**Hand-over note: two-axis force feedback thumbstick module**

I visited a university lab that studies how games and remote controls feel in the hand. It builds research gamepads and needs a thumbstick that pushes back on the thumb under software control. It wants about 10 modules a year.

**Feel**
- The stick tilts at least 15° each way on two crossed axes through one point. The thumb sits 23.4 mm from that point.
- Push on the thumb: at least 2.5 N on either axis for effects of up to 5 s, and 0.7 N for as long as a session lasts.
- With the power off, the stick has no return force and stays where it is left. Drag at the thumb is under 0.2 N.
- The position reading follows the thumb within 0.5 mm.
- Excited players push hard. The module must take 8 N at the thumb, sideways or down, also at the end of travel.

**Fit**
- Footprint 85 × 85 mm at most, 75 g at most.
- At most 18 mm below the tilt point and, apart from the stick, 12 mm above it.
- The lab's thumb caps fit a flat post of 2.0 × 2.4 mm that ends 18 mm above the tilt point.
- The lab beds the module in softened thermoplastic inside its own shells, so it needs no feet.

**Electrics**
- The lab's programmable controller stays outside the gamepad. It has two reversible motor outputs at 9 V, 2.8 A peak each, and analogue inputs at 3.3 V.
- One detachable cable, which can't be plugged in the wrong way round.

**Use**
- Indoors, dry, handled by students. They must be able to change a motor with hand tools and without soldering.

**Our side**
We have the usual range of a prototype and small-series firm: machining, sheet work, moulding, casting, several kinds of printing, gear cutting, heat treatment and electronics assembly, in house or at regular suppliers, with catalogue parts at short notice.

The designer's answer:

**What the thumb asks of each axis**

The thumb is 23.4 mm from the pivot, so 2.5 N needs 58.5 mNm on each axis, and 0.7 N for a whole session needs 16.4 mNm. The hard push of 8 N is 187 mNm. No motor of this size should hold that, so the stick will back-drive the motor and run onto a stop. The stops, the bearings and the stick are sized for 8 N, and the gears only for what the motor gives.

I set the swing at ±18°. That leaves 3° beyond the required 15°, in which the controller can brake the motor before the stop, though not against a full 8 N push.

**Both motors on the frame**

One way to get two axes is to hang the second motor on the first axis. The thumb would then swing a motor of some 26 g, and its leads would flex all day. I choose two crossed guides instead. The X guide holds the stick between two cheeks, on a pin across the guide. The Y guide arches over it with two rails, and the stick slides between them. Each guide turns in the frame and has its own fixed motor, so no lead crosses a joint.

**Force without drag**

A 16 × 26 mm coreless motor has no iron teeth to cog, so an unpowered stick doesn't click from detent to detent. It gives 8.5 mNm/A, or 12.8 mNm at a limit of 1.5 A, and is rated at 5.2 mNm. Coupled directly, 12.8 mNm is only 0.55 N at the thumb, so I need at least 58.5 / 12.8 = 4.6:1 before losses. A multi-stage gearhead gives more, but it multiplies the drag as well. One open spur stage is enough: module 0.3, 11 to 70 teeth, 6.36:1. The wheel is 21.45 mm across and reaches 10.7 mm above the pivot, under the limit of 12 mm.

At 1.5 A the guide gets 81 mNm. I estimate that 75 mNm is left on X and 69 mNm on Y after friction, which is 3.2 N and 2.9 N. Five seconds at 1.5 A puts 1.5² × 4.1 × 5 = 46 J into the winding. If all of it stayed in 3 g of copper, that would be about 40 K. For long sessions the controller fades the loss to 0.7 W a motor. That is 0.41 A, 22 mNm at the guide and 0.95 N before friction, or about 0.8 N on the worse axis after it.

The tooth force at the peak is 81 / 10.5 = 7.7 N. On a 1.2 mm wide acetal tooth that bends the root at 7.7 / (1.2 × 0.3 × 0.4) = 53 MPa, against a yield of about 65. At the rated torque it is 22 MPa, against a fatigue limit of about 30. Full force is therefore for short effects only, but each of them is a load cycle above the fatigue limit, and warm acetal is weaker. Before release the wheel must grow to about 2.4 mm wide, within the pinion's 4 mm, which halves the peak to 27 MPa. The pinion's side load is 7.7 / cos 20° = 8.2 N, so I order the motor's ball-bearing version, which takes 10 N.

The centres are 12.15 mm apart. A motor straight below its guide would reach 12.15 + 8.7 = 20.9 mm down with its cap, past the 18 mm allowed. One beside it at the same height would fit, but it would add 2 mm to the footprint each way, and its cap would stand 8.7 mm above the pivot. With the line of centres dipping 35°, the caps reach about 16 mm down and under 2 mm up.

**Reading the guide, not the motor**

An encoder on the motor would see the thumb through the gear's 0.05 mm of backlash, which is 0.11 mm at the thumb, and it doesn't suit analogue inputs. I put an ordinary 10 kΩ gamepad potentiometer on the other end of each guide. A flat tang on the guide, 1.03 mm thick, presses into the rotor's 1 mm slot.

**Where a hard push goes**

A finger under each guide's end disc meets the side of a gap in a ledge of the frame. Its flank stands upright at 18°, so it lands flat, about 5.8 mm below the axis: 187 / 5.8 = 32 N on 2.5 mm², or 13 MPa. It sits at the sensor end, less than 2 mm from the middle of the 2.97 mm journal. At the gear end the same force would fall mostly on the 1.47 mm shaft.

A fore-and-aft push also levers the stick over the rails. With contact at their top edge, 7.3 mm up, the pin gets 8 × (23.4 / 7.3 − 1) = 17.6 N along the X guide. A heel under the hub takes that on the frame's gear wall in one direction, and the end disc takes it on the bearing block in the other. The motor mount sees no thrust.

The stick is 2 mm stainless sheet, which is the thumb cap's size as it comes. Its edges are ground to a 2.5 mm cylinder between the rails, because it twists there when both axes lean. The worst section is the foot of that neck under a left-right push: 8 × 19.1 = 153 N·mm over 1.30 mm³ is 118 MPa. 304 yields above 200.

**Printed pieces, cut fits**

At ten a year nothing pays for a mould. Frame, guides and motor mounts have walls, arches and arms in all directions, so they are printed in tough resin. A print doesn't hold the 0.03 mm of play that I want in every fit between thumb and potentiometer. The guides are therefore printed with stock, and journal, tang, slot and pegs are milled. On each mount the seats of bush and motor pilot are drilled and reamed in one jig, which fixes the gear centres. The nylon bearing blocks, bronze bushes, acetal wheels and brass pinions are cut from stock. Motors, potentiometers, connectors and pan-head screws are bought.

**Getting it together and apart**

A guide is 23 mm long from tang to gear face, the frame is 15 mm wide inside, and finger and heel stand out past the hub, so a guide can't be threaded through closed holes. The frame's bearing slots are open at the top. I press the gears on, pin the stick, lower the Y guide over it and drop the whole gimbal in. Then the shafts are glued into the hubs, and each motor on its mount slides over its shaft and is held by two M2 bolts. Only now does the guide lie on its true axis. The bearing block goes in now, is set for 0.03 mm of end float with a feeler behind the heel, and is glued. The wired potentiometers follow.

Ten thin leads run outside the mechanism to four plugs on a small board under the frame. One keyed eight-way socket takes the controller's cable. Motor leads are AWG 28 and sensor leads AWG 30.

To change a motor, the student lifts the module from its bed, pulls the plug, undoes two bolts, slides the mount off and takes out the motor's three screws. The spare comes with pinion, leads and plug fitted, and takes over the old motor's cap. The bearing block stays, so the float isn't disturbed.

**Against the brief**

- Travel: met, 18° each way.
- Thumb cap: met, a 2.0 × 2.4 mm post ending at 18 mm.
- Short push of 2.5 N: to be tested. I expect 3.2 N and 2.9 N, but the friction is an estimate.
- Lasting push of 0.7 N: to be tested, at an expected 0.8 N. The resin must stay under 50 °C, and that depends on the controller's fade. A wrong program could leave 1.5 A on, which is 9.2 W in a motor between the player's hands. Before release each motor needs a thermal cut-out that works without the software, and its trip temperature must be tested. It has to lie on the can, where the mount's collar and the cap leave 13.3 mm of length, so its type, its place and the way of its leads are still to be worked out. It must trip before the resin passes 50 °C, and yet not in a normal session, in which the can may come close to that.
- No return force: met, as there is no spring. Whether friction holds the stick where it is left, under the thumb cap's weight, is to be tested. Drag under 0.2 N: to be tested.
- Reading within 0.5 mm: to be tested. I estimate 0.3 mm from the summed plays. That leaves 0.2 mm, or 0.5°, for the potentiometer's own error, which must be measured.
- 8 N push: to be tested. The stick holds by calculation, at 118 MPa of 200. The stop face's 13 MPa, and the up to 25 MPa that I estimate in the frame's sensor wall, must still be set against the resin's strength at 50 °C. The motor's 81 mNm can't brake a push of 187 mNm, so the rotor's shock on the teeth at the stop must be worked out too, and the wheel or a cushioned stop sized for it.
- Size: met, 73 × 73 mm of 85 × 85, 16 mm of 18 below the pivot and 10.7 mm of 12 above.
- Mass: met at an estimated 65 g of 75, of which the motors are 52 g.
- Controller and cable: met, 1.5 A of 2.8 A a motor through one keyed socket.
- Bedding without feet: not met yet. The module needs no feet, but a bed that stays firm beside warm motors must be softened above the resin's 50 °C. Before release the module needs a dummy of a material that stands the bed's heat, round which the lab shapes the bed and lets it cool. Its shape is still to be worked out: where the bed may bear on the frame, how far it stays off the gears and leads, and how the module lifts out. The model still lacks this dummy, the motors' thermal cut-outs and the wider wheel.
- Motor change: not met yet in the lab's shell. With a prepared spare it takes only hand tools once the module is out of its bed, but the way out depends on the dummy.
- Ten a year: met, without moulds.

The weak spots are my own trade-offs. The wheel's teeth have little in hand at full force until the wheel is widened. Potentiometers and bearing blocks are glued, so a worn one costs the frame; whether the lab accepts that is still to be asked. The gears are open, so the lab must keep its bedding off them. The two sensor plugs are alike: swapped, they harm nothing electrically but exchange the readings, so these must be checked before the motors are powered. The two motor plugs are alike as well, so after a motor change each axis is tried at low current first.

design.py (build123d, millimetres) builds the pieces and their assembly, and ends with product, the parts list, where each made piece names the folder of its shop programs. Its other words: bodies: what moves as one, the first standing still; joins: how the copies of a body hold; joints: a tree, each at 0 in the pose drawn; flexible: thin and springy; stops: copies that meet at the end of a range; couples: gears, screws, belts and cables; cables: drawn only; order: each copy with the way it comes from, and how far; show: about six seconds of the product at work; stands: false if it is held, hung or bolted down; mounted: what a wall, door or bench holds; part_of: the larger machine; yearly: how many are made in a year; spec: the ratings, loads, sizes and flows of such a product; drives: what moves each axis; tools: tool points with their payload. Part 1 of 2:

FILE: design.py
"""Two-axis force feedback thumbstick: a crossed-guide gimbal, two geared coreless motors and two potentiometers."""
from math import acos, atan, cos, degrees, hypot, pi, radians, sin, tan

from build123d import *


# Stations along a leg are measured from the stick's pivot: the motor's side is plus, the potentiometer's minus.

SWING = 18
X_TILT, Y_TILT = 7, 16
THUMB_RADIUS = 23.4

# Spur stage. The acetal teeth bend at 22 MPa under the rated torque (fatigue limit 30), and at 53 MPa under the short peak (yield 65)
MODULE, PRESSURE_ANGLE = 0.3, 20
GEAR_TEETH, PINION_TEETH = 70, 11
GEAR_SHIFT = -0.25  # gives 0.05 of backlash at the standard centres
RATIO = GEAR_TEETH / PINION_TEETH
CENTRES = MODULE * (GEAR_TEETH + PINION_TEETH) / 2
GEAR_D = MODULE * (GEAR_TEETH + 2 + 2 * GEAR_SHIFT)
GEAR_AT, GEAR_WIDTH, GEAR_WEB = 11.9, 1.2, 0.8
GEAR_RIM_D, GEAR_HUB_D = 18.4, 7.5
GEAR_BOSS_D, GEAR_LENGTH = 3, 2.5
GEAR_HOLES, GEAR_HOLE_D, GEAR_HOLE_R = 8, 3.2, 6.6
PINION_D = MODULE * (PINION_TEETH + 2)
PINION_AT, PINION_WIDTH, PINION_BORE = 10.7, 4, 1.47
PINION_GRIP, PINION_RELIEF = 1.5, 1.55  # the short grip yields a little and presses on with 170 N, borne by the shaft's rear stub
DIP = 35  # the line of centres falls by this angle toward the motor
MOTOR_OUT, MOTOR_DROP = CENTRES * cos(radians(DIP)), CENTRES * sin(radians(DIP))

# Coreless motor, 16 mm frame: 6 mm pilot, three M1.6 on a 10 mm circle
MOTOR_AT, MOTOR_D, MOTOR_LENGTH = 17, 16, 26
PILOT_SEAT, PILOT_D, PILOT_HEIGHT = 6, 5.98, 0.7  # its seat and the bush's are drilled and reamed in one jig, which fixes the gears' centres
MOTOR_BOLTS, MOTOR_BOLT_R, MOTOR_BOLT_LENGTH = 3, 5, 2.5
MOTOR_THREAD_DEPTH, MOTOR_HOLE_DEPTH = 1.5, 2
MOTOR_SHAFT_D, MOTOR_SHAFT_OUT, MOTOR_SHAFT_REAR = 1.49, 6.5, 5  # the shaft is sold as 1.5 -0.005/-0.011
END_CAP_SHOWS, REAR_BOSS_D, REAR_BOSS_HEIGHT = 1.5, 5, 1.8
DIMPLES, DIMPLE_D, DIMPLE_AT, STAKE_WIDTH, STAKE_LENGTH, MARK_DEPTH = 3, 1.4, 19.8, 1.6, 0.8, 0.2  # where the can is crimped to its end cap
SEAM_WIDTH = 0.2
TAB_R, TAB_WIDTH, TAB_THICKNESS, TAB_OUT = 5.75, 2, 0.2, 7
FLANGE_LENGTH, CAN_BORE = 3, 13
MAGNET_D, MAGNET_BORE, MAGNET_END = 8.5, 4, 18
WINDING_D, WINDING_BORE, WINDING_FROM, WINDING_DISC, WINDING_END = 12.5, 9, 3.6, 18.5, 20
COMMUTATOR_D, COMMUTATOR_END, BRUSH_AT, BRUSH_WIDTH = 2.6, 23.2, 22.2, 0.8
END_CAP_FROM, END_CAP_FLOOR, END_CAP_BORE = 21, 23.5, 12.3
BEARING_D, BEARING_LENGTH = 4, 2  # shielded ball bearings 681X, which bear the pinion's side load

# Cap over the motor's terminals
CAP_D, CAP_SKIRT, CAP_NOSE_D, CAP_LENGTH, CAP_WALL = 17.4, 10, 15.3, 19.8, 0.7
CAP_GRIP = 8.5
CAP_BORE = 15.7  # slit to the middle of its floor, the cap is a spring clip: it opens 0.3 on the can at 10 MPa, and holds by 3 N
LEAD_WAY = 2.6  # slot for the motor's leads
AXIS_HEIGHT = MOTOR_DROP + CAP_D / 2

# Guides
HUB_D, X_HUB_FROM, SLOT_END, DISC_FACE = 7.5, 6.3, 5.5, 6.8
END_PLAY, PRINT_PLAY, PRINT_GAP = 0.1, 0.2, 0.3
CLOSE_PLAY = 0.03  # of every fit between the thumb and a potentiometer
JOURNAL_BORE, JOURNAL_LENGTH = 3, 2
JOURNAL_D = JOURNAL_BORE - CLOSE_PLAY
TANG_THICKNESS, TANG_WIDTH, TANG_END = 1.03, 2.4, 11.2  # pressed into the potentiometer's slot of 1; it lies level, as the potentiometer lies on its side
X_GUIDE_TOP, X_SLOT_END = 2.4, 5
CHEEK_END, SLOT_STEP = 3.8, 1.2  # below the step the slot is no longer than the stick needs, which keeps the cheeks stiff
RAIL_UNDER, RAIL_TOP, RAIL_FLAT, RAIL_FOOT, RAIL_RADIUS = 4.8, 7.3, 5.2, 7.5, 2.5
RAIL_CROWN_R = 2
RAIL_SLOT_END = 4.3  # the rails are bridged at both ends, to bear the thumb's 8 N at the stop
PEG_HOLE, PEG_D, PEG_R, PEG_LENGTH = 1.8, 1.86, 2.5, 1.2  # each gear is pressed on two drive pegs, as acetal takes no glue
FINGER_R = 7.7  # travel stop under each end disc; its flanks stand upright at the ends of the swing
HEEL_WIDTH, HEEL_DROP = 3.6, 5.4  # under each hub: it bears on the gear wall, so that no end thrust reaches the motor mount
SHAFT_HOLE, SHAFT_FROM, SHAFT_LENGTH = 1.5, RAIL_FOOT, 30
SHAFT_D = SHAFT_HOLE - CLOSE_PLAY
BUSH_D, BUSH_LENGTH = 3, 3
BUSH_LAND, BUSH_RELIEF = 1.8, 1.7  # the short land lets the shaft lean by a degree
BUSH_AT = GEAR_AT + GEAR_LENGTH + PRINT_GAP
BUSH_SEAT_END = BUSH_AT + BUSH_LENGTH
GLUE_GAP = 0.04
HOLE_STOCK = 0.1  # the holes for the potentiometers' pegs are drawn as printed, this much under the drill that sizes them

# Stick and its pivot
STICK_THICKNESS, STICK_WIDTH, STICK_LENGTH = 2, 2.4, 18
NECK_D, NECK_FROM, NECK_TO, NECK_RUN_OUT, ROOT_WIDTH = 2.5, 4.3, 8.7, 0.6, 2.7  # ground round between the rails
ROOT_TO = 8.4  # the wide root ends inside the ground length, so that nothing wider than the neck must pass the Y guide's slot
NECK_PROFILE = [(NECK_D / 2 + NECK_RUN_OUT, NECK_TO + NECK_RUN_OUT), (NECK_D / 2, NECK_TO), (NECK_D / 2, NECK_FROM), (NECK_D / 2 + NECK_RUN_OUT, NECK_FROM - NECK_RUN_OUT)]
EYE_D, EYE_BORE, EYE_DROP, EYE_FILLET = 4.6, 2.05, 1.3, 1  # the eye reaches down to the foot of the cheeks, which carry its moment
PIVOT_THREAD, PIVOT_PITCH, PIVOT_HALF, PIVOT_THREAD_LENGTH = 2.5, 0.45, 3.5, 2.3
PIVOT_PIN_D = EYE_BORE - CLOSE_PLAY
PIVOT_KEY, PIVOT_KEY_DEPTH, PIVOT_DRILL, PIVOT_DRILL_DEPTH, PIVOT_CHAMFER = 1.3, 1.2, 1.25, 1.5, 0.3
STICK_SLOT, RAIL_SLOT = STICK_THICKNESS + CLOSE_PLAY, NECK_D + CLOSE_PLAY
CHEEK = (HUB_D - STICK_SLOT) / 2

# Body
POT_WALL, GEAR_WALL, WALL = 7, 8, 2  # inner faces, thickness
BODY_TOP, BODY_BOTTOM = 4.5, -8  # all four walls reach down to the board, which leaves 5.4 under each bearing
CORNER_R = 4
ARM_THICKNESS, ARM_END, ARM_ROOF_END, ARM_ROOT, ARM_ROOT_TOP = 4, 13.2, 15.4, 5, 2
BODY_OUT = GEAR_WALL + WALL
BOLT_AT, BOLT_HEIGHTS = BODY_OUT - ARM_THICKNESS / 2, (-0.5, -5.5)
KEY_WIDTH, KEY_DEPTH = 1.2, 0.7  # locates each mount on its arm
KEY_HEIGHT = sum(BOLT_HEIGHTS) / 2
LEDGE_EDGE, STOP_TOP, SILL_TOP = 5.3, -4.5, -6  # ledges along the foot of the walls
M2, M2_PITCH, M2_CLEAR, M2_LENGTH, M2_TAP_DEPTH, M2_DRILL_DEPTH = 2, 0.4, 2.2, 10, 7, 7.7
M16, M16_PITCH, M16_CLEAR = 1.6, 0.35, 1.8

# Bearing block: it closes the slot through which a guide's journal is lowered into the potentiometer wall
BLOCK_D, BLOCK_TOP_WIDTH, BLOCK_THICKNESS, BLOCK_GAP = 5, 3.4, 2, 0.05
BLOCK_AT = DISC_FACE + CLOSE_PLAY  # once the mount is bolted and its bush holds the axis, it is slid up to the guide's disc, with a feeler behind the heel, and glued there

# Motor mounts
PLATE_FROM, PLATE_TO, COLLAR_TO, COLLAR_D = 15.2, 18.5, 21.2, 19
MOUNT_TOP, COLLAR_GAP = 2.7, 10
LUG_R, LUG_TOP, LUG_SLIT = 4.8, 1.6, 2
LEG_OUT, LEG_CORNER_R, LEG_ROOT_R = 17, 2, 1
LIP_IN, LIP_THICKNESS, LIP_ROOT_R = 12.3, 1, 0.4  # the shoulder on which a mount stops against its arm
BOLT_WALL, BOLT_RECESS_D, PILOT_RECESS_D = 1.2, 4, 7  # the bolts take 1.3 of the motor's 1.5 of thread
LEAD_IN = 0.3

# Potentiometer of a standard gamepad stick module: pins at 2.5 mm; its wiper is at mid-track when the rotor's slot points at the pins
POT_LENGTH, POT_HEIGHT, POT_THICKNESS, POT_CORNER_R = 11.2, 9.5, 2.7, 0.6
POT_PEG_D, POT_PEG_HOLE, POT_PEG_AT, POT_PEG_LENGTH = 1.2, 1.25, 4.2, 1.6
POT_PIN_PITCH, POT_PIN_OUT, POT_PIN_IN, POT_PIN_WIDTH, POT_PIN_THICKNESS = 2.5, 3.6, 1.5, 0.8, 0.3
POT_PIN_SHOULDER, POT_PIN_SHOULDER_OUT = 1.2, 1.8
POT_ROTOR_D, POT_RING_D, POT_WIPER_D, POT_WIPER_THICKNESS, POT_SLOT = 4, 8, 7, 0.8, 1
POT_NOTCH, POT_NOTCH_PITCH, POT_SEAM_AT, POT_RIM = 0.6, 3.5, 0.9, 0.6
POT_AT = POT_WALL + WALL

# Terminal board under the frame; it lies face down, so its x and y are the body's y and x
BOARD_THICKNESS, BOARD_X, BOARD_Y, BOARD_CORNER_R = 1.2, (-8.2, 10), (-11, 10), 0.5
BOARD_SCREWS, BOARD_SCREW_LENGTH = ((7.2, 7.2), (-5.4, 5.4)), 5
BOARD_LUG_D, BOARD_LUG_HEIGHT, BOARD_PILOT = 3.3, 4.4, 1.3
# Molex Pico-Lock socket for the controller's cable, 8 ways at 1.5 mm, side entry
SOCKET_WAYS, SOCKET_PITCH, SOCKET_PLACE = 8, 1.5, (1, -7.2)
SOCKET_WIDTH, SOCKET_HEIGHT, SOCKET_FRONT, SOCKET_BACK = 15.75, 2, 3.3, 2.8
# JST ACH headers and plugs at 1.2 mm: three ways for each potentiometer, two for each motor
PLUG_PITCH, HEADER_HEIGHT, HEADER_FRONT, HEADER_BACK, HEADER_SIDE = 1.2, 1.4, 2.3, 2, 1.5
HEADER_WALL, HEADER_FLOOR, HEADER_KEY, PLUG_GRIP = 0.5, 0.2, 0.6, 0.04
CRIMP_WAY, CRIMP_DEPTH = 0.7, 2.3
HEADER_ROW, MOTOR_HEADER_AT, SENSOR_HEADERS_AT = 1.1, 7.2, (-5, 1.4)
MOTOR_WIRE_D, MOTOR_BEND, MOTOR_WIRE_PITCH = 0.6, 2.8, 1.1  # AWG 28 in thin PTFE
SENSOR_WIRE_D, SENSOR_BEND, SENSOR_WIRE_PITCH = 0.5, 2.2, 0.7  # AWG 30
SENSOR_DROP_AT, SENSOR_RUN = 8.6, -11.6  # where the leads come down past the board, and their height under the socket

UP = (Align.CENTER, Align.CENTER, Align.MIN)
DOWN = (Align.CENTER, Align.CENTER, Align.MAX)

# Mouths of the body's screw holes, with Z pointing out of them
ARM_HOLES = [Pos(x, y, z) * turn for x, y, turn in ((-ARM_END, BOLT_AT, Rot(Y=-90)), (BOLT_AT, -ARM_END, Rot(X=90))) for z in BOLT_HEIGHTS]
LUG_HOLES = [Pos(y, x, BODY_BOTTOM) * Rot(X=180) for x, y in BOARD_SCREWS]


def polar(radius, angle):
    return radius * cos(radians(angle)), radius * sin(radians(angle))


def involute_outline(teeth, shift=0.0):
    """Section of a spur gear, with a tooth on +X."""
    pitch_r, alpha = MODULE * teeth / 2, radians(PRESSURE_ANGLE)
    base_r, root_r, tip_r = pitch_r * cos(alpha), pitch_r - MODULE * (1.25 - shift), pitch_r + MODULE * (1 + shift)

    def half_tooth(r):
        roll = acos(min(base_r / r, 1))
        return degrees((pi / 2 + 2 * shift * tan(alpha)) / teeth + tan(alpha) - alpha - tan(roll) + roll)

    foot_r = max(base_r, root_r)
    flank = (foot_r, (foot_r + tip_r) / 2, tip_r)
    with BuildSketch() as outline:
        with BuildLine():
            for k in range(teeth):
                middle, step = 360 * k / teeth, 360 / teeth
                for side in (-1, 1):
                    ThreePointArc(*(polar(r, middle + side * half_tooth(r)) for r in flank))
                    if root_r < foot_r:
                        Line(*(polar(r, middle + side * half_tooth(r)) for r in (root_r, foot_r)))
                ThreePointArc(*(polar(tip_r, middle + side * half_tooth(tip_r)) for side in (-1, 0, 1)))
                ThreePointArc(*(polar(root_r, middle + a) for a in (half_tooth(root_r), step / 2, step - half_tooth(root_r))))
        make_face()
    return outline.sketch


def turned_section(*corners):
    """Half section of a round piece about Z, from (diameter, z) corners."""
    with BuildSketch(Plane.XZ) as section:
        with BuildLine():
            Polyline(*((d / 2, z) for d, z in corners), close=True)
        make_face()
    return section.sketch


def block_outline(plane, gap=0.0):
    """Round about the journal, and narrowing to the wall's top, so that the wall holds it down."""
    radius, top = BLOCK_D / 2 + gap, BLOCK_TOP_WIDTH / 2 + gap
    lean = degrees(atan(BODY_TOP / top) - acos(radius / hypot(top, BODY_TOP)))
    with BuildSketch(plane) as outline:
        with BuildLine():
            foot = CenterArc((0, 0), radius, 180 - lean, 180 + 2 * lean)
            Polyline(foot @ 1, (top, BODY_TOP), (-top, BODY_TOP), foot @ 0)
        make_face()
    return outline.sketch


def make_body():
    """Gimbal frame: two potentiometer walls, two gear walls, and an arm for each motor mount."""
    with BuildPart() as body:
        # The two walls that carry the Y guide, and the arm of its mount
        with BuildSketch(Plane.XY.offset(BODY_BOTTOM)):
            with BuildLine():
                centre = CORNER_R - POT_AT
                outer = CenterArc((centre, centre), CORNER_R, 180, 45)
                inner = CenterArc((centre, centre), CORNER_R - WALL, 180, 45)
                Line(outer @ 1, inner @ 1)
                Polyline(outer @ 0, (-POT_AT, GEAR_WALL), (-POT_WALL, GEAR_WALL), inner @ 0)
            make_face()
            with Locations((GEAR_WALL, -POT_AT)):
                Rectangle(WALL, POT_AT + BODY_OUT, align=Align.MIN)
            with Locations((BODY_OUT - ARM_THICKNESS, -ARM_ROOF_END)):
                Rectangle(ARM_THICKNESS, ARM_ROOF_END - POT_WALL, align=Align.MIN)
        extrude(amount=BODY_TOP - BODY_BOTTOM, dir=(0, 0, 1))
        with Locations((BODY_OUT - ARM_THICKNESS, -POT_WALL, BODY_BOTTOM)):
            Box(ARM_THICKNESS, POT_WALL - ARM_ROOT, ARM_ROOT_TOP - BODY_BOTTOM, align=Align.MIN)

        # Seat and keyway for the mount's leg under the arm's end
        with Locations((BOLT_AT, -ARM_END, MOUNT_TOP + END_PLAY)):
            Box(ARM_THICKNESS, ARM_ROOF_END, BODY_TOP - BODY_BOTTOM, align=(Align.CENTER, Align.MAX, Align.MAX), mode=Mode.SUBTRACT)
        with BuildSketch(Plane.XY.offset(MOUNT_TOP + END_PLAY)):
            Polygon((BODY_OUT - LIP_ROOT_R, -ARM_END), (BODY_OUT, -ARM_END), (BODY_OUT, LIP_ROOT_R - ARM_END), align=None)
        extrude(amount=BODY_BOTTOM - BODY_TOP, mode=Mode.SUBTRACT)
        with Locations((BOLT_AT, -ARM_END, KEY_HEIGHT)):
            Box(ARM_THICKNESS, 2 * KEY_DEPTH, KEY_WIDTH, mode=Mode.SUBTRACT)

        # Ledge whose gap stops the guide's finger at both ends of the swing, and the sill that backs the gear wall under the heel
        with BuildSketch(Plane.YZ.offset(-POT_WALL)) as ledge:
            with Locations((-POT_WALL, BODY_BOTTOM)):
                Rectangle(POT_WALL + GEAR_WALL, STOP_TOP - BODY_BOTTOM, align=Align.MIN)
            Rectangle(HUB_D, 2 * BODY_BOTTOM, mode=Mode.SUBTRACT)
            chamfer(ledge.vertices().group_by(Axis.Y)[-1].sort_by(Axis.X)[1:3], LEAD_IN)
        extrude(amount=POT_WALL - LEDGE_EDGE, dir=(1, 0, 0))
        with Locations((LEDGE_EDGE, -POT_WALL, BODY_BOTTOM)):
            Box(GEAR_WALL - LEDGE_EDGE, POT_WALL + GEAR_WALL, SILL_TOP - BODY_BOTTOM, align=Align.MIN)

        # Notch for the hub, seat for the bearing block, and holes for the potentiometer's pegs
        with BuildSketch(Plane.YZ.offset(GEAR_WALL)):
            SlotCenterPoint((0, BODY_TOP), (0, 0), HUB_D + 2 * PRINT_GAP)
        extrude(amount=WALL, mode=Mode.SUBTRACT)
        extrude(block_outline(Plane.YZ.offset(-POT_AT), BLOCK_GAP), amount=WALL, dir=(1, 0, 0), mode=Mode.SUBTRACT)
        with Locations(Plane.ZY.offset(POT_AT)):
            with GridLocations(0, 2 * POT_PEG_AT, 1, 2):
                CounterSinkHole((POT_PEG_HOLE - HOLE_STOCK) / 2, POT_PEG_HOLE / 2 + LEAD_IN, WALL, 90)
        chamfer(body.edges().filter_by(Axis.X).group_by(Axis.Z)[-1].filter_by_position(Axis.Y, -ARM_ROOT, ARM_ROOT), LEAD_IN)

        # The X guide's walls and arm are their mirror image across the diagonal
        mirror(about=Plane((0, 0, 0), z_dir=(1, -1, 0)))

        # Two holes in each arm, printed at the core size and tapped M2
        with Locations(*ARM_HOLES):
            CounterSinkHole((M2 - M2_PITCH) / 2, M2_CLEAR / 2, M2_DRILL_DEPTH, 90)

        # Lugs for the terminal board's thread-forming screws
        with Locations(*LUG_HOLES):
            Cylinder(BOARD_LUG_D / 2, BOARD_LUG_HEIGHT, align=DOWN)
            CounterSinkHole(BOARD_PILOT / 2, M16_CLEAR / 2, BOARD_LUG_HEIGHT, 90)
    return body.part


def make_bearing_block():
    """Its bore carries a guide's journal, and its inner face, at the top, the guide's thrust toward the potentiometer."""
    with BuildPart() as block:
        extrude(block_outline(Plane.XY), amount=BLOCK_THICKNESS, dir=(0, 0, 1))
        with Locations((0, 0, BLOCK_THICKNESS)):
            CounterSinkHole(JOURNAL_BORE / 2, JOURNAL_BORE / 2 + LEAD_IN, BLOCK_THICKNESS, 90)
    return block.part


def guide_ends(hub_from, stock):
    """What both guides share, along X: end disc, stop finger, journal and tang; hub, thrust heel, drive pegs and the shaft's hole."""
    with BuildPart() as ends:
        with Locations(Plane.YZ.offset(-DISC_FACE)):
            Cylinder(JOURNAL_D / 2 + stock, JOURNAL_LENGTH, align=DOWN)
        chamfer(ends.faces().sort_by(Axis.X)[0].edges(), LEAD_IN / 2)
        with Locations(Plane.YZ.offset(-DISC_FACE)):
            Box(TANG_WIDTH, TANG_THICKNESS + 2 * stock, TANG_END - DISC_FACE, align=DOWN)
        tip = ends.faces().sort_by(Axis.X)[0]
        chamfer(tip.edges(), LEAD_IN + stock, 2 * (LEAD_IN + stock), reference=tip)
        with Locations(Plane.YZ.offset(-DISC_FACE)):
            Cylinder(HUB_D / 2, DISC_FACE - SLOT_END, align=UP)
        with Locations(Plane.YZ.offset(hub_from)):
            Cylinder(HUB_D / 2, GEAR_AT - hub_from, align=UP)
        with BuildSketch(Plane.YZ.offset(-DISC_FACE)):
            right, down = polar(HUB_D / 2, -SWING)
            Polygon((-right, down), (0, -HUB_D / 2 / sin(radians(SWING))), (right, down), align=None)
            Circle(FINGER_R, mode=Mode.INTERSECT)
        extrude(amount=DISC_FACE - SLOT_END)
        with BuildSketch(Plane.XZ) as heel:
            with Locations((SLOT_END, -HEEL_DROP)):
                Rectangle(GEAR_WALL - SLOT_END, HEEL_DROP, align=Align.MIN)
            chamfer(heel.vertices().group_by(Axis.Y)[0].sort_by(Axis.X)[-1], LEAD_IN)
        extrude(amount=HEEL_WIDTH / 2, both=True)
        with Locations(Plane.YZ.offset(GEAR_AT)):
            with PolarLocations(PEG_R, 2):
                Cylinder(PEG_D / 2 + stock, PEG_LENGTH, align=UP)
            CounterSinkHole(SHAFT_HOLE / 2 - stock, SHAFT_HOLE / 2 + LEAD_IN, GEAR_AT - SHAFT_FROM, 90)
        chamfer(ends.edges().group_by(Axis.X)[-1], LEAD_IN + stock)
    return ends.part


def make_x_guide(stock=0.0):
    """Lower guide: a flat-topped bar between whose cheeks the stick is pinned. The print carries stock on the faces that are cut to size."""
    with BuildPart() as guide:
        add(guide_ends(-SLOT_END, stock))
        with Locations((-SLOT_END, 0, X_GUIDE_TOP)):
            Box(SLOT_END + X_HUB_FROM, 2 * HUB_D, HUB_D, align=(Align.MIN, Align.CENTER, Align.MIN), mode=Mode.SUBTRACT)
        with BuildSketch():
            SlotOverall(2 * (CHEEK_END - stock), STICK_SLOT - 2 * stock)
        extrude(amount=HUB_D, both=True, mode=Mode.SUBTRACT)
        with BuildSketch(Plane.XY.offset(SLOT_STEP)):
            SlotOverall(2 * (X_SLOT_END - stock), STICK_SLOT - 2 * stock)
        extrude(amount=HUB_D, mode=Mode.SUBTRACT)
        chamfer(guide.faces().filter_by(Axis.Z).sort_by(Axis.Z)[-1].inner_wires()[0].edges(), LEAD_IN / 2 + stock)
        # One hole at the core size: tapped for the pivot screw in one cheek, a seat for its pin in the other
        with Locations(Plane.XZ):
            Hole((PIVOT_THREAD - PIVOT_PITCH) / 2 - stock)
    return guide.part


def make_y_guide(stock=0.0):
    """Upper guide: two arched rails that bridge the X guide, with the stick sliding between them. The print carries stock as the X guide's does."""
    with BuildPart() as guide:
        with BuildSketch(Plane.XZ) as arch:
            Polygon((-DISC_FACE, 0), (RAIL_FOOT, 0), (RAIL_FOOT, HUB_D / 2), (RAIL_FLAT, RAIL_TOP), (-DISC_FACE, RAIL_TOP), align=None)
            fillet(arch.vertices().group_by(Axis.Y)[-1], RAIL_CROWN_R)
            RectangleRounded(2 * SLOT_END, 2 * RAIL_UNDER, RAIL_RADIUS, mode=Mode.SUBTRACT)
        extrude(amount=HUB_D / 2, both=True)
        with BuildSketch():
            SlotOverall(2 * (RAIL_SLOT_END - stock), RAIL_SLOT - 2 * stock)
        extrude(amount=RAIL_TOP, mode=Mode.SUBTRACT)
        add(guide_ends(SLOT_END, stock))
    return guide.part


def make_y_mount(stock=0.0):
    """Motor plate with a collar and the bush's lug, and a leg that reaches past the pinion to the body's arm. The print carries stock in both seats."""
    motor = (-MOTOR_OUT, -MOTOR_DROP)
    motor_face = Plane.YZ.offset(MOTOR_AT) * Pos(*motor) * Rot(Z=180 + DIP)
    with BuildPart() as mount:
        with BuildSketch(Plane.YZ.offset(PLATE_FROM)):
            Circle(LUG_R)
            with Locations((0, LUG_TOP)):
                Rectangle(2 * LUG_R, LUG_R, align=(Align.CENTER, Align.MIN), mode=Mode.SUBTRACT)
            Polygon((-LEG_OUT, BODY_BOTTOM), (-LUG_R, BODY_BOTTOM), (-BUSH_D, LUG_TOP), (-LUG_R, MOUNT_TOP), (-LEG_OUT, MOUNT_TOP), align=None)
        extrude(amount=PLATE_TO - PLATE_FROM, dir=(1, 0, 0))
        fillet(mount.edges().filter_by(Axis.Z).group_by(Axis.Y)[0].sort_by(Axis.X)[-1], LEG_CORNER_R)
        with BuildSketch(Plane.YZ.offset(PLATE_FROM)):
            with Locations(motor):
                Circle(COLLAR_D / 2)
            with Locations((-LEG_OUT, -AXIS_HEIGHT)):
                Rectangle(COLLAR_D, COLLAR_D, align=Align.MIN, mode=Mode.INTERSECT)
        extrude(amount=COLLAR_TO - PLATE_FROM)

        # Leg, bolted to the arm's end at its full thickness, with its lip and key
        with BuildSketch(Plane.XY.offset(BODY_BOTTOM)):
            tip, back = BODY_OUT - ARM_THICKNESS, BODY_OUT + LIP_THICKNESS
            Polygon((tip, -LEG_OUT), (PLATE_FROM, -LEG_OUT), (PLATE_FROM, -ARM_END), (back + ARM_END - LIP_IN, -ARM_END),
                    (back, -LIP_IN), (BODY_OUT, -LIP_IN), (BODY_OUT, -ARM_END), (tip, -ARM_END), align=None)
        extrude(amount=MOUNT_TOP - BODY_BOTTOM)
        for x, radius in ((BODY_OUT, LIP_ROOT_R), (PLATE_FROM, LEG_ROOT_R)):
            fillet(mount.edges().filter_by(Axis.Z).filter_by_position(Axis.X, x, x).filter_by_position(Axis.Y, -ARM_END, -ARM_END), radius)
        with Locations((BOLT_AT, -ARM_END, KEY_HEIGHT)):
            Box(ARM_THICKNESS, 2 * (KEY_DEPTH - PRINT_PLAY), KEY_WIDTH - PRINT_PLAY)
        chamfer(mount.edges().group_by(Axis.X)[0].filter_by(Axis.Y).filter_by_position(Axis.Y, -ARM_END, 0), LEAD_IN)
        with Locations(Plane.XZ.offset(LEG_OUT)):
            with Locations(*((BOLT_AT, z) for z in BOLT_HEIGHTS)):
                Hole(M2_CLEAR / 2, LEG_OUT - ARM_END)

        # Motor seat: pocket, gap where the can stands out of the collar, and the leads' way
        depth, wall = COLLAR_TO - MOTOR_AT, MOTOR_AT - PLATE_FROM
        pocket = MOTOR_D + PRINT_PLAY
        with Locations(motor_face):
            Cylinder(pocket / 2, depth, align=UP, mode=Mode.SUBTRACT)
            with Locations((0, 0, depth)):
                Cone(pocket / 2, pocket / 2 + LEAD_IN, LEAD_IN, align=DOWN, mode=Mode.SUBTRACT)
            with Locations(Rot(Z=-DIP) * Pos(X=pocket / 2)):
                Box(COLLAR_D - pocket + 1, COLLAR_GAP, depth, align=UP, mode=Mode.SUBTRACT)
            with Locations((0, COLLAR_D / 2, -wall)):
                Box(LEAD_WAY, COLLAR_D - MOTOR_D + 1, depth + wall, align=UP, mode=Mode.SUBTRACT)

        # The pilot's seat, three bolt holes, and the recess for the bolts' heads
        with Locations(motor_face):
            CounterSinkHole(PILOT_SEAT / 2 - stock, (PILOT_SEAT + LEAD_IN) / 2, wall, 90)
            with PolarLocations(MOTOR_BOLT_R, MOTOR_BOLTS):
                Hole(M16_CLEAR / 2, wall)
        with BuildSketch(Plane(motor_face).offset(-BOLT_WALL)):
            Circle(PILOT_RECESS_D / 2)
            with PolarLocations(MOTOR_BOLT_R, MOTOR_BOLTS):
                Circle(BOLT_RECESS_D / 2)
        extrude(amount=-wall, mode=Mode.SUBTRACT)

        # Bush seat, and the open groove that clears the shaft
        with Locations(Plane.ZY.offset(-PLATE_FROM)):
            CounterSinkHole(BUSH_D / 2 - stock, BUSH_D / 2 + LEAD_IN / 2, BUSH_SEAT_END - PLATE_FROM, 90)
        with BuildSketch(Plane.YZ.offset(PLATE_FROM)):
            SlotCenterPoint((0, LUG_TOP), (0, 0), LUG_SLIT)
        extrude(amount=PLATE_TO - PLATE_FROM, mode=Mode.SUBTRACT)
    return mount.part


def make_x_mount(stock=0.0):
    with BuildPart() as mount:
        add(make_y_mount(stock))
        mirror(about=Plane.XZ, mode=Mode.REPLACE)
    return mount.part


def make_stick():
    """Flat stick along Y, with its pin's hole at the origin; the gamepad's thumb cap goes on its top."""
    with BuildPart() as stick:
        with BuildSketch() as outline:
            with Locations((0, -EYE_DROP / 2)):
                SlotCenterToCenter(EYE_DROP, EYE_D, rotation=90)
            Rectangle(ROOT_WIDTH, ROOT_TO, align=(Align.CENTER, Align.MIN))
            fillet(outline.vertices().filter_by_position(Axis.Y, EYE_BORE / 2, EYE_D / 2), EYE_FILLET)
            Rectangle(STICK_WIDTH, STICK_LENGTH, align=(Align.CENTER, Align.MIN))
            Circle(EYE_BORE / 2, mode=Mode.SUBTRACT)
        extrude(amount=STICK_THICKNESS / 2, both=True)
        # Its edges are ground to one cylinder between the rails, so that it can twist there without play when both axes lean
        with BuildSketch():
            Polygon(*NECK_PROFILE, align=None)
        revolve(axis=Axis.Y, mode=Mode.SUBTRACT)
    return stick.part


def make_pivot_screw():
    """Headless socket screw with a long plain pin, on which the stick swings"""
    shoulder, edge = PIVOT_HALF - PIVOT_THREAD_LENGTH, PIVOT_CHAMFER
    with BuildPart() as screw:
        revolve(turned_section(
            (0, -PIVOT_HALF), (PIVOT_PIN_D - 2 * LEAD_IN, -PIVOT_HALF), (PIVOT_PIN_D, LEAD_IN - PIVOT_HALF), (PIVOT_PIN_D, shoulder),
            (PIVOT_THREAD, shoulder + edge), (PIVOT_THREAD, PIVOT_HALF - edge), (PIVOT_THREAD - 2 * edge, PIVOT_HALF), (0, PIVOT_HALF)), Axis.Z)
        with Locations((0, 0, PIVOT_HALF)):
            Hole(PIVOT_DRILL / 2, PIVOT_DRILL_DEPTH)
        with BuildSketch(Plane.XY.offset(PIVOT_HALF)):
            RegularPolygon(PIVOT_KEY / 2, 6, major_radius=False)
        extrude(amount=-PIVOT_KEY_DEPTH, mode=Mode.SUBTRACT)
    return screw.part


def make_gear():
    with BuildPart() as gear:
        extrude(involute_outline(GEAR_TEETH, GEAR_SHIFT), amount=GEAR_WIDTH, dir=(0, 0, 1))
        with BuildSketch(Plane.XY.offset(GEAR_WEB)):
            Circle(GEAR_RIM_D / 2)
            Circle(GEAR_HUB_D / 2, mode=Mode.SUBTRACT)
        extrude(amount=GEAR_WIDTH - GEAR_WEB, mode=Mode.SUBTRACT)
        Cylinder(GEAR_BOSS_D / 2, GEAR_LENGTH, align=UP)
        with Locations((0, 0, GEAR_LENGTH)):
            CounterSinkHole(SHAFT_HOLE / 2, SHAFT_HOLE / 2 + LEAD_IN / 2, GEAR_LENGTH, 90)
        with PolarLocations(GEAR_HOLE_R, GEAR_HOLES, 180 / GEAR_HOLES):
            Hole(GEAR_HOLE_D / 2)
        with PolarLocations(PEG_R, 2):
            Hole(PEG_HOLE / 2)
    return gear.part


def make_pinion():
    with BuildPart() as pinion:
        extrude(involute_outline(PINION_TEETH), amount=PINION_WIDTH, dir=(0, 0, 1))
        with Locations((0, 0, PINION_WIDTH)):
            Hole(PINION_BORE / 2)
            CounterSinkHole(PINION_RELIEF / 2, PINION_RELIEF / 2 + LEAD_IN / 2, PINION_WIDTH - PINION_GRIP, 90)
    return pinion.part


def make_shaft():
    with BuildPart() as shaft:
        Cylinder(SHAFT_D / 2, SHAFT_LENGTH, align=UP)
        chamfer(shaft.edges().filter_by(GeomType.CIRCLE), LEAD_IN)
    return shaft.part


def make_shaft_holder():
    """Plain bush; it takes no thrust."""
    with BuildPart() as bush:
        Cylinder((BUSH_D - GLUE_GAP) / 2, BUSH_LENGTH, align=UP)
        chamfer(bush.edges().sort_by(Axis.Z)[-1], LEAD_IN)
        with Locations(Plane.YX):
            CounterSinkHole(SHAFT_HOLE / 2, SHAFT_HOLE / 2 + LEAD_IN / 2, BUSH_LENGTH, 90)
        with Locations((0, 0, BUSH_LENGTH)):
            Hole(BUSH_RELIEF / 2, BUSH_LENGTH - BUSH_LAND)
    return bush.part


def make_motor_cap():
    """Stepped cap over the terminals; the slot in its underside passes the leads and lets the skirt spring onto the can."""
    nose_bore, floor = CAP_NOSE_D - 2 * CAP_WALL, CAP_LENGTH - CAP_WALL
    with BuildPart() as cap:
        revolve(turned_section(
            (MOTOR_D + PRINT_PLAY, 0), (CAP_D, 0), (CAP_D, CAP_SKIRT), (CAP_NOSE_D, CAP_SKIRT), (CAP_NOSE_D, CAP_LENGTH), (0, CAP_LENGTH),
            (0, floor), (nose_bore, floor), (nose_bore, CAP_GRIP), (CAP_BORE, CAP_GRIP), (CAP_BORE, 2 * LEAD_IN)), Axis.Z)
        rims = cap.edges().filter_by(GeomType.CIRCLE)
        fillet([rims.filter_by_position(Axis.Z, z, z).sort_by(SortBy.RADIUS)[-1] for z in (CAP_SKIRT, CAP_LENGTH)], CAP_WALL)
        with BuildSketch():
            SlotCenterPoint((0, CAP_D / 2), (0, 0), LEAD_WAY)
        extrude(amount=CAP_LENGTH, mode=Mode.SUBTRACT)
    return cap.part


def make_terminal_board():
    """Gathers the four plugs on one keyed socket; all its parts are surface-mounted, so its back lies flat on the body"""
    with BuildPart() as board:
        with BuildSketch() as outline:
            with Locations((BOARD_X[0], BOARD_Y[0])):
                Rectangle(BOARD_X[1] - BOARD_X[0], BOARD_Y[1] - BOARD_Y[0], align=Align.MIN)
            fillet(outline.vertices(), BOARD_CORNER_R)
            with Locations(*BOARD_SCREWS):
                Circle(M16_CLEAR / 2, mode=Mode.SUBTRACT)
        extrude(amount=BOARD_THICKNESS)
    return board.part


# Bought parts. The motor's front face is at z = 0, and its shaft points to -z.

def make_motor_can():
    """Steel can with the front flange, which carries the pilot, the bolt holes and the front bearing."""
    pilot, rear = PILOT_D, MOTOR_LENGTH - END_CAP_SHOWS
    with BuildPart() as can:
        revolve(turned_section(
            (BEARING_D, -PILOT_HEIGHT), (pilot, -PILOT_HEIGHT), (pilot, 0), (MOTOR_D, 0), (MOTOR_D, rear), (CAN_BORE, rear),
            (CAN_BORE, FLANGE_LENGTH), (BEARING_D, FLANGE_LENGTH)), Axis.Z)
        with PolarLocations(MOTOR_BOLT_R, MOTOR_BOLTS):
            Cylinder(M16 / 2, MOTOR_HOLE_DEPTH, align=UP, mode=Mode.SUBTRACT)
        # The flange's seam, the dimples round the rear, and the stakes in the rim between them
        with BuildSketch(Plane.XZ):
            with Locations((MOTOR_D / 2, FLANGE_LENGTH)):
                Rectangle(SEAM_WIDTH, SEAM_WIDTH)
        revolve(axis=Axis.Z, mode=Mode.SUBTRACT)
        with PolarLocations(MOTOR_D / 2, DIMPLES, 180 / DIMPLES):
            with Locations((0, 0, DIMPLE_AT)):
                Cylinder(DIMPLE_D / 2, 2 * MARK_DEPTH, rotation=(0, 90, 0), mode=Mode.SUBTRACT)
        with PolarLocations(MOTOR_D / 2, DIMPLES):
            with Locations((0, 0, rear)):
                Box(2 * MARK_DEPTH, STAKE_WIDTH, STAKE_LENGTH, align=DOWN, mode=Mode.SUBTRACT)
    return can.part


def make_motor_magnet():
    with BuildPart() as magnet:
        revolve(turned_section((MAGNET_BORE, FLANGE_LENGTH), (MAGNET_D, FLANGE_LENGTH), (MAGNET_D, MAGNET_END), (MAGNET_BORE, MAGNET_END)), Axis.Z)
    return magnet.part


def make_motor_end_cap():
    seam = MOTOR_LENGTH - END_CAP_SHOWS
    with BuildPart() as cap:
        revolve(turned_section(
            (BEARING_D, END_CAP_FLOOR), (END_CAP_BORE, END_CAP_FLOOR), (END_CAP_BORE, END_CAP_FROM), (CAN_BORE, END_CAP_FROM),
            (CAN_BORE, seam), (MOTOR_D, seam), (MOTOR_D, MOTOR_LENGTH), (REAR_BOSS_D, MOTOR_LENGTH),
            (REAR_BOSS_D, MOTOR_LENGTH + REAR_BOSS_HEIGHT), (BEARING_D, MOTOR_LENGTH + REAR_BOSS_HEIGHT)), Axis.Z)
        with Locations((0, TAB_R, BRUSH_AT), (0, -TAB_R, BRUSH_AT)):
            Box(TAB_WIDTH, TAB_THICKNESS, MOTOR_LENGTH, align=UP, mode=Mode.SUBTRACT)
    return cap.part


def make_motor_terminal():
    """Solder tab, and the brush that runs from it to the commutator."""
    with BuildPart() as terminal:
        with Locations((0, TAB_R, BRUSH_AT)):
            Box(TAB_WIDTH, TAB_THICKNESS, MOTOR_LENGTH + TAB_OUT - BRUSH_AT, align=UP)
        with BuildSketch(Plane.XY.offset(BRUSH_AT)):
            lean = acos(COMMUTATOR_D / 2 / TAB_R)
            with Locations(Pos(0, TAB_R) * Rot(Z=90 - degrees(lean))):
                Rectangle(TAB_THICKNESS, TAB_R + 1, align=(Align.MIN, Align.MAX))
        extrude(amount=BRUSH_WIDTH)
    return terminal.part


def make_motor_bearing():
    with BuildPart() as bearing:
        Cylinder(BEARING_D / 2, BEARING_LENGTH, align=UP)
        Hole((MOTOR_SHAFT_D + GLUE_GAP) / 2)
    return bearing.part


def make_motor_shaft():
    with BuildPart() as shaft:
        with Locations((0, 0, -MOTOR_SHAFT_OUT)):
            Cylinder(MOTOR_SHAFT_D / 2, MOTOR_SHAFT_OUT + MOTOR_LENGTH + MOTOR_SHAFT_REAR, align=UP)
        chamfer(shaft.edges().filter_by(GeomType.CIRCLE), LEAD_IN / 2)
    return shaft.part


def make_motor_winding():
    """Self-supporting winding on its disc, with the commutator."""
    with BuildPart() as winding:
        revolve(turned_section(
            (WINDING_BORE, WINDING_FROM), (WINDING_D, WINDING_FROM), (WINDING_D, WINDING_END), (COMMUTATOR_D, WINDING_END),
            (COMMUTATOR_D, COMMUTATOR_END), (MOTOR_SHAFT_D, COMMUTATOR_END), (MOTOR_SHAFT_D, WINDING_DISC), (WINDING_BORE, WINDING_DISC)), Axis.Z)
    return winding.part


def make_potentiometer_case():
    """The face that lies on the wall is at z = 0, and the pins point to +x."""
    with BuildPart() as case:
        with BuildSketch():
            RectangleRounded(POT_LENGTH, POT_HEIGHT, POT_CORNER_R)
        extrude(amount=POT_THICKNESS)
        # The outer face is sunk between its rim, a ring and the hub; a seam runs round the sides, with two notches in each long one
        with BuildSketch(Plane.XY.offset(POT_THICKNESS)):
            Rectangle(POT_LENGTH - 2 * POT_RIM, POT_HEIGHT - 2 * POT_RIM)
            Circle(POT_RING_D / 2 + POT_RIM, mode=Mode.SUBTRACT)
            Circle(POT_RING_D / 2)
            Circle(POT_RING_D / 2 - 1, mode=Mode.SUBTRACT)
        extrude(amount=-LEAD_IN, mode=Mode.SUBTRACT)
        with BuildSketch(Plane.XY.offset(POT_SEAM_AT)):
            Rectangle(POT_LENGTH, POT_HEIGHT)
            RectangleRounded(POT_LENGTH - SEAM_WIDTH, POT_HEIGHT - SEAM_WIDTH, POT_CORNER_R, mode=Mode.SUBTRACT)
        extrude(amount=-SEAM_WIDTH, mode=Mode.SUBTRACT)
        with GridLocations(POT_NOTCH_PITCH, POT_HEIGHT, 2, 2):
            Box(POT_NOTCH, 2 * POT_NOTCH, POT_NOTCH, align=UP, mode=Mode.SUBTRACT)
        Hole((POT_ROTOR_D + END_PLAY) / 2)
        with Locations((0, 0, POT_THICKNESS / 2)):
            Cylinder(POT_WIPER_D / 2 + END_PLAY, POT_WIPER_THICKNESS + 2 * END_PLAY, mode=Mode.SUBTRACT)
        with GridLocations(2 * POT_PEG_AT, 0, 2, 1):
            Cylinder(POT_PEG_D / 2, POT_PEG_LENGTH, align=DOWN)
        with Locations((POT_LENGTH / 2, 0, POT_THICKNESS / 2)):
            with GridLocations(0, POT_PIN_PITCH, 1, 3):
                Box(2 * POT_PIN_IN, POT_PIN_WIDTH, POT_PIN_THICKNESS, mode=Mode.SUBTRACT)
    return case.part


def make_potentiometer_rotor():
    with BuildPart() as rotor:
        with Locations((0, 0, POT_THICKNESS / 2)):
            Cylinder(POT_ROTOR_D / 2, POT_THICKNESS - 2 * END_PLAY)
            Cylinder(POT_WIPER_D / 2, POT_WIPER_THICKNESS)
            Box(TANG_WIDTH + END_PLAY, POT_SLOT, POT_THICKNESS, mode=Mode.SUBTRACT)
        chamfer(rotor.faces().sort_by(Axis.Z)[0].inner_wires()[0].edges(), LEAD_IN / 2)
    return rotor.part


def make_potentiometer_pin():
    with BuildPart() as pin:
        with Locations((POT_LENGTH / 2 - POT_PIN_IN, 0, POT_THICKNESS / 2)):
            Box(POT_PIN_IN + POT_PIN_OUT, POT_PIN_WIDTH, POT_PIN_THICKNESS, align=(Align.MIN, Align.CENTER, Align.CENTER))
        with Locations((POT_LENGTH / 2, 0, POT_THICKNESS / 2)):
            Box(POT_PIN_SHOULDER_OUT, POT_PIN_SHOULDER, POT_PIN_THICKNESS, align=(Align.MIN, Align.CENTER, Align.CENTER))
    return pin.part


def make_socket():
    """Molex Pico-Lock 504050-0891: the mouth faces -y, and the slot in its roof keys the plug"""
    shell, side, mouth, blade = 0.3, 1.2, 4, 0.3
    front = (Align.CENTER, Align.MIN, Align.MIN)
    with BuildPart() as socket:
        with Locations((0, -SOCKET_FRONT, 0)):
            Box(SOCKET_WIDTH, SOCKET_FRONT + SOCKET_BACK, SOCKET_HEIGHT, align=front)
        with Locations((0, -SOCKET_FRONT, shell)):
            Box(SOCKET_WIDTH - 2 * side, mouth, SOCKET_HEIGHT - 2 * shell, align=front, mode=Mode.SUBTRACT)
            Box(SOCKET_PITCH * (SOCKET_WAYS - 2), mouth / 2, SOCKET_HEIGHT, align=front, mode=Mode.SUBTRACT)
        with Locations((0, mouth - SOCKET_FRONT, SOCKET_HEIGHT / 2)):
            with GridLocations(SOCKET_PITCH, 0, SOCKET_WAYS, 1):
                Box(blade, mouth / 2, 2 * blade, align=(Align.CENTER, Align.MAX, Align.CENTER))
    return socket.part


def plug_outline(ways, grip=0.0):
    """The nose, toward -y, keys the plug."""
    width, nose = (ways - 1) * PLUG_PITCH + 2 * (HEADER_SIDE - HEADER_WALL), HEADER_KEY - HEADER_FRONT
    with BuildSketch(Plane.XY.offset(HEADER_FLOOR)) as outline:
        with Locations((0, nose)):
            Rectangle(width + grip, HEADER_BACK - HEADER_WALL - nose, align=(Align.CENTER, Align.MIN))
            Rectangle(width - HEADER_KEY, HEADER_KEY, align=(Align.CENTER, Align.MAX))
    return outline.sketch


def make_plug(ways):
    """JST ACHR housing, where it lies in its header: its flanks grip, and the crimped leads enter by its nose"""
    with BuildPart() as plug:
        extrude(plug_outline(ways, PLUG_GRIP), amount=HEADER_HEIGHT - HEADER_FLOOR)
        with Locations(Pos(Z=(HEADER_FLOOR + HEADER_HEIGHT) / 2) * Plane.XZ.offset(HEADER_FRONT).location):
            with GridLocations(PLUG_PITCH, 0, ways, 1):
                Hole(CRIMP_WAY / 2, CRIMP_DEPTH)
    return plug.part


def make_header(ways):
    """JST ACH header: the plug is pushed straight down into it"""
    with BuildPart() as header:
        with Locations((0, -HEADER_FRONT, 0)):
            Box((ways - 1) * PLUG_PITCH + 2 * HEADER_SIDE, HEADER_FRONT + HEADER_BACK, HEADER_HEIGHT, align=(Align.CENTER, Align.MIN, Align.MIN))
        extrude(plug_outline(ways), amount=HEADER_HEIGHT, mode=Mode.SUBTRACT)
    return header.part


def make_pan_screw(d, length, pointed=False):
    """Pan head with a cross recess: ISO 7045, or a pointed screw for plastics."""
    head_d, head_height = (1.88 if pointed else 2) * d, 0.8 * d
    tip = 0.4 * d if pointed else 0.12 * d
    with BuildPart() as screw:
        Cylinder(head_d / 2, head_height, align=UP)
        fillet(screw.edges().sort_by(Axis.Z)[-1], 0.45 * d)
        Cylinder(d / 2, length, align=DOWN)
        chamfer(screw.edges().sort_by(Axis.Z)[0], tip, 2 * tip if pointed else tip, reference=screw.faces().sort_by(Axis.Z)[0])
        with Locations(Pos(Z=head_height), Pos(Z=head_height) * Rot(Z=90)):
            Box(d, d / 4, d, mode=Mode.SUBTRACT)
    return screw.part


# Places. A leg's X runs out along its guide; at(leg, station) has its Z that way.
PIVOT = Pos(0, 0, AXIS_HEIGHT)
Y_LEG, X_LEG = PIVOT, PIVOT * Rot(Z=90)
Y_GUIDE, X_GUIDE = Y_LEG * Rot(X=-Y_TILT), X_LEG * Rot(X=X_TILT)
STICK_TILT = degrees(atan(tan(radians(Y_TILT)) * cos(radians(X_TILT))))
STICK = PIVOT * Rot(Y=X_TILT) * Rot(X=-STICK_TILT) * Plane.YZ.location
BOARD = PIVOT * Pos(Z=BODY_BOTTOM) * Plane.YX.location


def at(leg, station):
    return leg * Plane.YZ.offset(station).location


def motor_place(leg, bearing):
    """The motor's face; bearing is the direction from the guide's axis to the motor's."""
    return at(leg, MOTOR_AT) * Rot(Z=bearing) * Pos(X=CENTRES)


def rotor_turn(bearing, gear_turn):
    """Turn of the rotor that brings a gap of its pinion to the gear's tooth."""
    return Rot(Z=180 + 180 / PINION_TEETH + (bearing - gear_turn) * RATIO)


X_BEARING, Y_BEARING = -DIP, 180 + DIP
X_MOTOR, Y_MOTOR = motor_place(X_LEG, X_BEARING), motor_place(Y_LEG, Y_BEARING)
X_ROTOR, Y_ROTOR = X_MOTOR * rotor_turn(X_BEARING, X_TILT), Y_MOTOR * rotor_turn(Y_BEARING, -Y_TILT)
X_LEADS, Y_LEADS = X_MOTOR * Rot(Z=180), Y_MOTOR  # their Y points to the leads' way
X_POT = PIVOT * Plane((0, -POT_AT, 0), x_dir=(-1, 0, 0), z_dir=(0, -1, 0)).location
Y_POT = PIVOT * Plane((-POT_AT, 0, 0), x_dir=(0, -1, 0), z_dir=(-1, 0, 0)).location
GUIDES, LEGS, MOTORS, ROTORS, POTS = (X_GUIDE, Y_GUIDE), (X_LEG, Y_LEG), (X_MOTOR, Y_MOTOR), (X_ROTOR, Y_ROTOR), (X_POT, Y_POT)
# On the board: x, y and turn of the X and the Y header
SENSOR_HEADER_PLACES = [(x, HEADER_ROW, 0) for x in SENSOR_HEADERS_AT]
MOTOR_HEADER_PLACES = [(MOTOR_HEADER_AT, HEADER_ROW, 0), (HEADER_ROW, MOTOR_HEADER_AT, -90)]
SENSOR_HEADERS, MOTOR_HEADERS = ([BOARD * Pos(x, y, BOARD_THICKNESS) * Rot(Z=turn) for x, y, turn in places] for places in (SENSOR_HEADER_PLACES, MOTOR_HEADER_PLACES))
MOUNT_BOLTS = [PIVOT * hole * Pos(Z=LEG_OUT - ARM_END) for hole in ARM_HOLES]
MOTOR_BOLT_PLACES = [place * Rot(Z=360 * k / MOTOR_BOLTS) * Pos(MOTOR_BOLT_R, 0, -BOLT_WALL) * Rot(X=180) for place in MOTORS for k in range(MOTOR_BOLTS)]


def point(place, x=0.0, y=0.0, z=0.0):
    return list((place * Pos(x, y, z)).position)


def way(place, x=0.0, y=0.0, z=0.0):
    return list(((place * Pos(x, y, z)).position - place.position).normalized())


def via(place, position, direction):
    return ["frame", point(place, *position), way(place, *direction)]

def into_plug(header, x):
    return [via(header, (x, depth - HEADER_FRONT, (HEADER_FLOOR + HEADER_HEIGHT) / 2), (0, 1, 0)) for depth in (0, CRIMP_DEPTH)]


def motor_lead(leads, far_tab, header):
    """From a solder tab out through the cap's slot, along the can's underside, under the gear, and round into its plug"""
    run, bend, pitch = (MOTOR_D + MOTOR_WIRE_D) / 2 + END_PLAY, MOTOR_BEND, MOTOR_WIRE_PITCH
    side = pitch / 2 if far_tab == (leads is Y_LEADS) else -pitch / 2
    tip = MOTOR_LENGTH + TAB_OUT
    if far_tab:
        over = tip + pitch
        start = [via(leads, (side, -TAB_R, tip), (0, 1, 0.3)), via(leads, (side, run - bend, over), (0, 1, 0)), via(leads, (side, run, over - bend), (0, 0, -1))]
    else:
        start = [via(leads, (side, TAB_R, MOTOR_LENGTH + bend + pitch), (0, 1, 0)), via(leads, (side, run, MOTOR_LENGTH + pitch), (0, 0, -1))]
    along_can = [via(leads, (side, run, z), (0, 0, -1)) for z in (MOTOR_LENGTH / 2, PLATE_FROM - MOTOR_AT, GEAR_AT + GEAR_WIDTH - MOTOR_AT)]
    return [*start, *along_can, *into_plug(header, side / pitch * PLUG_PITCH)]


def sensor_lead(pot, pin, header):
    """From a potentiometer's pin down the free corner, outside the walls, and across the socket to that pin (1 to 3) of its plug"""
    def turned(x, y, z):
        return (x, y, z) if pot is Y_POT else (y, x, z)

    bend, pins = SENSOR_BEND, -POT_AT - POT_THICKNESS / 2
    level = 2 - pin if pot is Y_POT else pin - 2  # pin 1 is the top one on Y, the bottom one on X
    column, height = pins + (level + 1) * SENSOR_WIRE_PITCH, level * POT_PIN_PITCH
    way_in = into_plug(header, (pin - 2) * PLUG_PITCH)
    x, y, _ = turned(column, -SENSOR_DROP_AT, 0)
    back_x, back_y = SOCKET_PLACE[1] + SOCKET_BACK, way_in[0][1][1] - PLUG_PITCH / 2
    heading = Vector(back_x - SENSOR_WIRE_PITCH - x, back_y - y).normalized()
    return [
        via(PIVOT, turned(pins, -SENSOR_DROP_AT, height - POT_PIN_WIDTH / 2), turned((column - pins) / bend, 0, -1)),
        via(PIVOT, (x, y, height - POT_PIN_WIDTH / 2 - POT_PIN_PITCH), (0, 0, -1)),
        via(PIVOT, (x, y, SENSOR_RUN + bend), (0, 0, -1)),
        via(PIVOT, (x + bend * heading.X, y + bend * heading.Y, SENSOR_RUN), heading),
        via(PIVOT, (back_x, back_y, SENSOR_RUN), (1, 0.6, 0.2)),
        *way_in]


if __name__ == "__main__":
    gear, pinion, shaft, bush, cap = make_gear(), make_pinion(), make_shaft(), make_shaft_holder(), make_motor_cap()
    can, magnet, end_cap, terminal = make_motor_can(), make_motor_magnet(), make_motor_end_cap(), make_motor_terminal()
    bearing, motor_shaft, winding = make_motor_bearing(), make_motor_shaft(), make_motor_winding()
    pot_case, pot_rotor, pot_pin = make_potentiometer_case(), make_potentiometer_rotor(), make_potentiometer_pin()
    mount_bolt, motor_bolt = make_pan_screw(M2, M2_LENGTH), make_pan_screw(M16, MOTOR_BOLT_LENGTH)
    board_screw, block = make_pan_screw(M16, BOARD_SCREW_LENGTH, pointed=True), make_bearing_block()
    motor_header, motor_plug, sensor_header, sensor_plug = make_header(2), make_plug(2), make_header(3), make_plug(3)
    assembly = Compound(children=[
        PIVOT * make_body(),  # Body-1
        X_GUIDE * make_x_guide(),  # X guide-1
        Y_GUIDE * make_y_guide(),  # Y guide-1
        STICK * make_stick(),  # Stick-1
        X_GUIDE * Plane.XZ.location * make_pivot_screw(),  # Pivot screw-1
        X_LEG * make_x_mount(),  # X motor mount-1
        Y_LEG * make_y_mount(),  # Y motor mount-1
        *[at(leg, -BLOCK_AT - BLOCK_THICKNESS) * block for leg in LEGS],  # Bearing block
        *[at(guide, GEAR_AT) * gear for guide in GUIDES],  # Gear
        *[at(guide, SHAFT_FROM) * shaft for guide in GUIDES],  # Guide shaft
        *[at(leg, BUSH_AT) * bush for leg in LEGS],  # Shaft holder
        *[place * Pos(Z=PINION_AT - MOTOR_AT) * pinion for place in ROTORS],  # Pinion
        *[place * Pos(Z=MOTOR_LENGTH - CAP_GRIP) * cap for place in (X_LEADS, Y_LEADS)],  # Motor cap
        *[place * can for place in MOTORS],  # Motor can
        *[place * magnet for place in MOTORS],  # Motor magnet
        *[place * end_cap for place in MOTORS],  # Motor end cap
        *[place * Rot(Z=turn) * terminal for place in MOTORS for turn in (0, 180)],  # Motor terminal
        *[place * Pos(Z=z) * bearing for place in MOTORS for z in (-PILOT_HEIGHT, END_CAP_FLOOR)],  # Motor bearing
        *[place * motor_shaft for place in ROTORS],  # Motor shaft
        *[place * winding for place in ROTORS],  # Motor winding
        *[place * pot_case for place in POTS],  # Potentiometer case
        *[at(guide, -POT_AT) * Rot(Y=180) * pot_rotor for guide in GUIDES],  # Potentiometer rotor
        *[place * Pos(Y=k * POT_PIN_PITCH) * pot_pin for place in POTS for k in (-1, 0, 1)],  # Potentiometer pin
        *[place * mount_bolt for place in MOUNT_BOLTS],  # Mount bolt
        *[place * motor_bolt for place in MOTOR_BOLT_PLACES],  # Motor bolt
        BOARD * make_terminal_board(),  # Terminal board-1
        BOARD * Pos(*SOCKET_PLACE, BOARD_THICKNESS) * make_socket(),  # Socket-1
        *[place * motor_header for place in MOTOR_HEADERS],  # Motor header
        *[place * motor_plug for place in MOTOR_HEADERS],  # Motor plug
        *[place * sensor_header for place in SENSOR_HEADERS],  # Sensor header
        *[place * sensor_plug for place in SENSOR_HEADERS],  # Sensor plug
        *[BOARD * Pos(x, y, BOARD_THICKNESS) * board_screw for x, y in BOARD_SCREWS],  # Board screw
    ])

RESIN = {"material": "resin", "finish": "#d6d2ae translucent plastic"}
MOTOR = "coreless DC motor 16 x 26, up to 9 V, 4.1 ohm, 8.5 mNm/A, 5.2 mNm rated, 1.5 A peak, N35 magnet, ball-bearing version for 10 N radial"
POT = "rotary potentiometer 10 kOhm for gamepad sticks"
WHITE, GREY, PINK = "white rubber", "light grey rubber", "#e0c8cc rubber"
OUTWARD = {1: way(X_LEG, x=1), 2: way(Y_LEG, x=1)}


def tapped(mouth, d, pitch, depth):
    return {"male": False, "d": d, "pitch": pitch, "from": point(mouth), "to": point(mouth, z=-depth)}


def motor_parts(n):
    return [f"Motor {part}-{n}" for part in ("can", "magnet", "end cap", "shaft", "winding")] + [f"Motor {part}-{k}" for part in ("terminal", "bearing") for k in (2 * n - 1, 2 * n)]


def connectors(part):
    """That part of the motors' and the sensors' connectors."""
    return [f"{unit} {part}-{n}" for unit in ("Motor", "Sensor") for n in (1, 2)]


def leg_steps(n, axis, side):
    """Shaft, then the motor on its mount, then the bearing block, which sets the end float, then the potentiometer."""
    out = OUTWARD[n]
    back = [-v for v in out]
    return [
        {"put": [f"Guide shaft-{n}"], "from": out, "travel": 10},
        {"group": f"{axis} drive", "steps": [
            {"put": motor_parts(n)},
            {"put": [f"Pinion-{n}"], "from": back, "travel": 8},
            {"put": [f"{axis} motor mount-1"], "from": back, "travel": 16},
            {"put": [f"Motor bolt-{3 * n - k}" for k in range(MOTOR_BOLTS)], "from": back, "travel": 12},
            {"put": [f"Shaft holder-{n}"], "from": back, "travel": 12}]},
        {"put": [f"@{axis} drive"], "from": out, "travel": 35},
        {"put": [f"Mount bolt-{2 * n - k}" for k in range(2)], "from": side, "travel": 12},
        {"put": [f"Bearing block-{n}"], "from": back, "travel": 8},
        {"put": [f"Potentiometer case-{n}", f"Potentiometer rotor-{n}", *(f"Potentiometer pin-{3 * n - k}" for k in range(3))], "from": back, "travel": 10}]


product = {
    "name": "Force feedback thumbstick module",
    "yearly": 10,
    "pieces": {
        "Body": {"folder": "body", **RESIN, "threads": [tapped(hole, M2, M2_PITCH, M2_TAP_DEPTH) for hole in ARM_HOLES]},
        "X guide": {"folder": "x_guide", **RESIN, "threads": [tapped(Pos(Y=-HUB_D / 2) * Rot(X=90), PIVOT_THREAD, PIVOT_PITCH, CHEEK)]},
        "Y guide": {"folder": "y_guide", **RESIN},
        "X motor mount": {"folder": "x_motor_mount", **RESIN},
        "Y motor mount": {"folder": "y_motor_mount", **RESIN},
        "Motor cap": {"folder": "motor_cap", "material": "resin", "finish": "#d8d0dc clear plastic", "flexible": True},
        "Stick": {"folder": "stick", "material": "stainless steel 304", "finish": "stainless steel"},
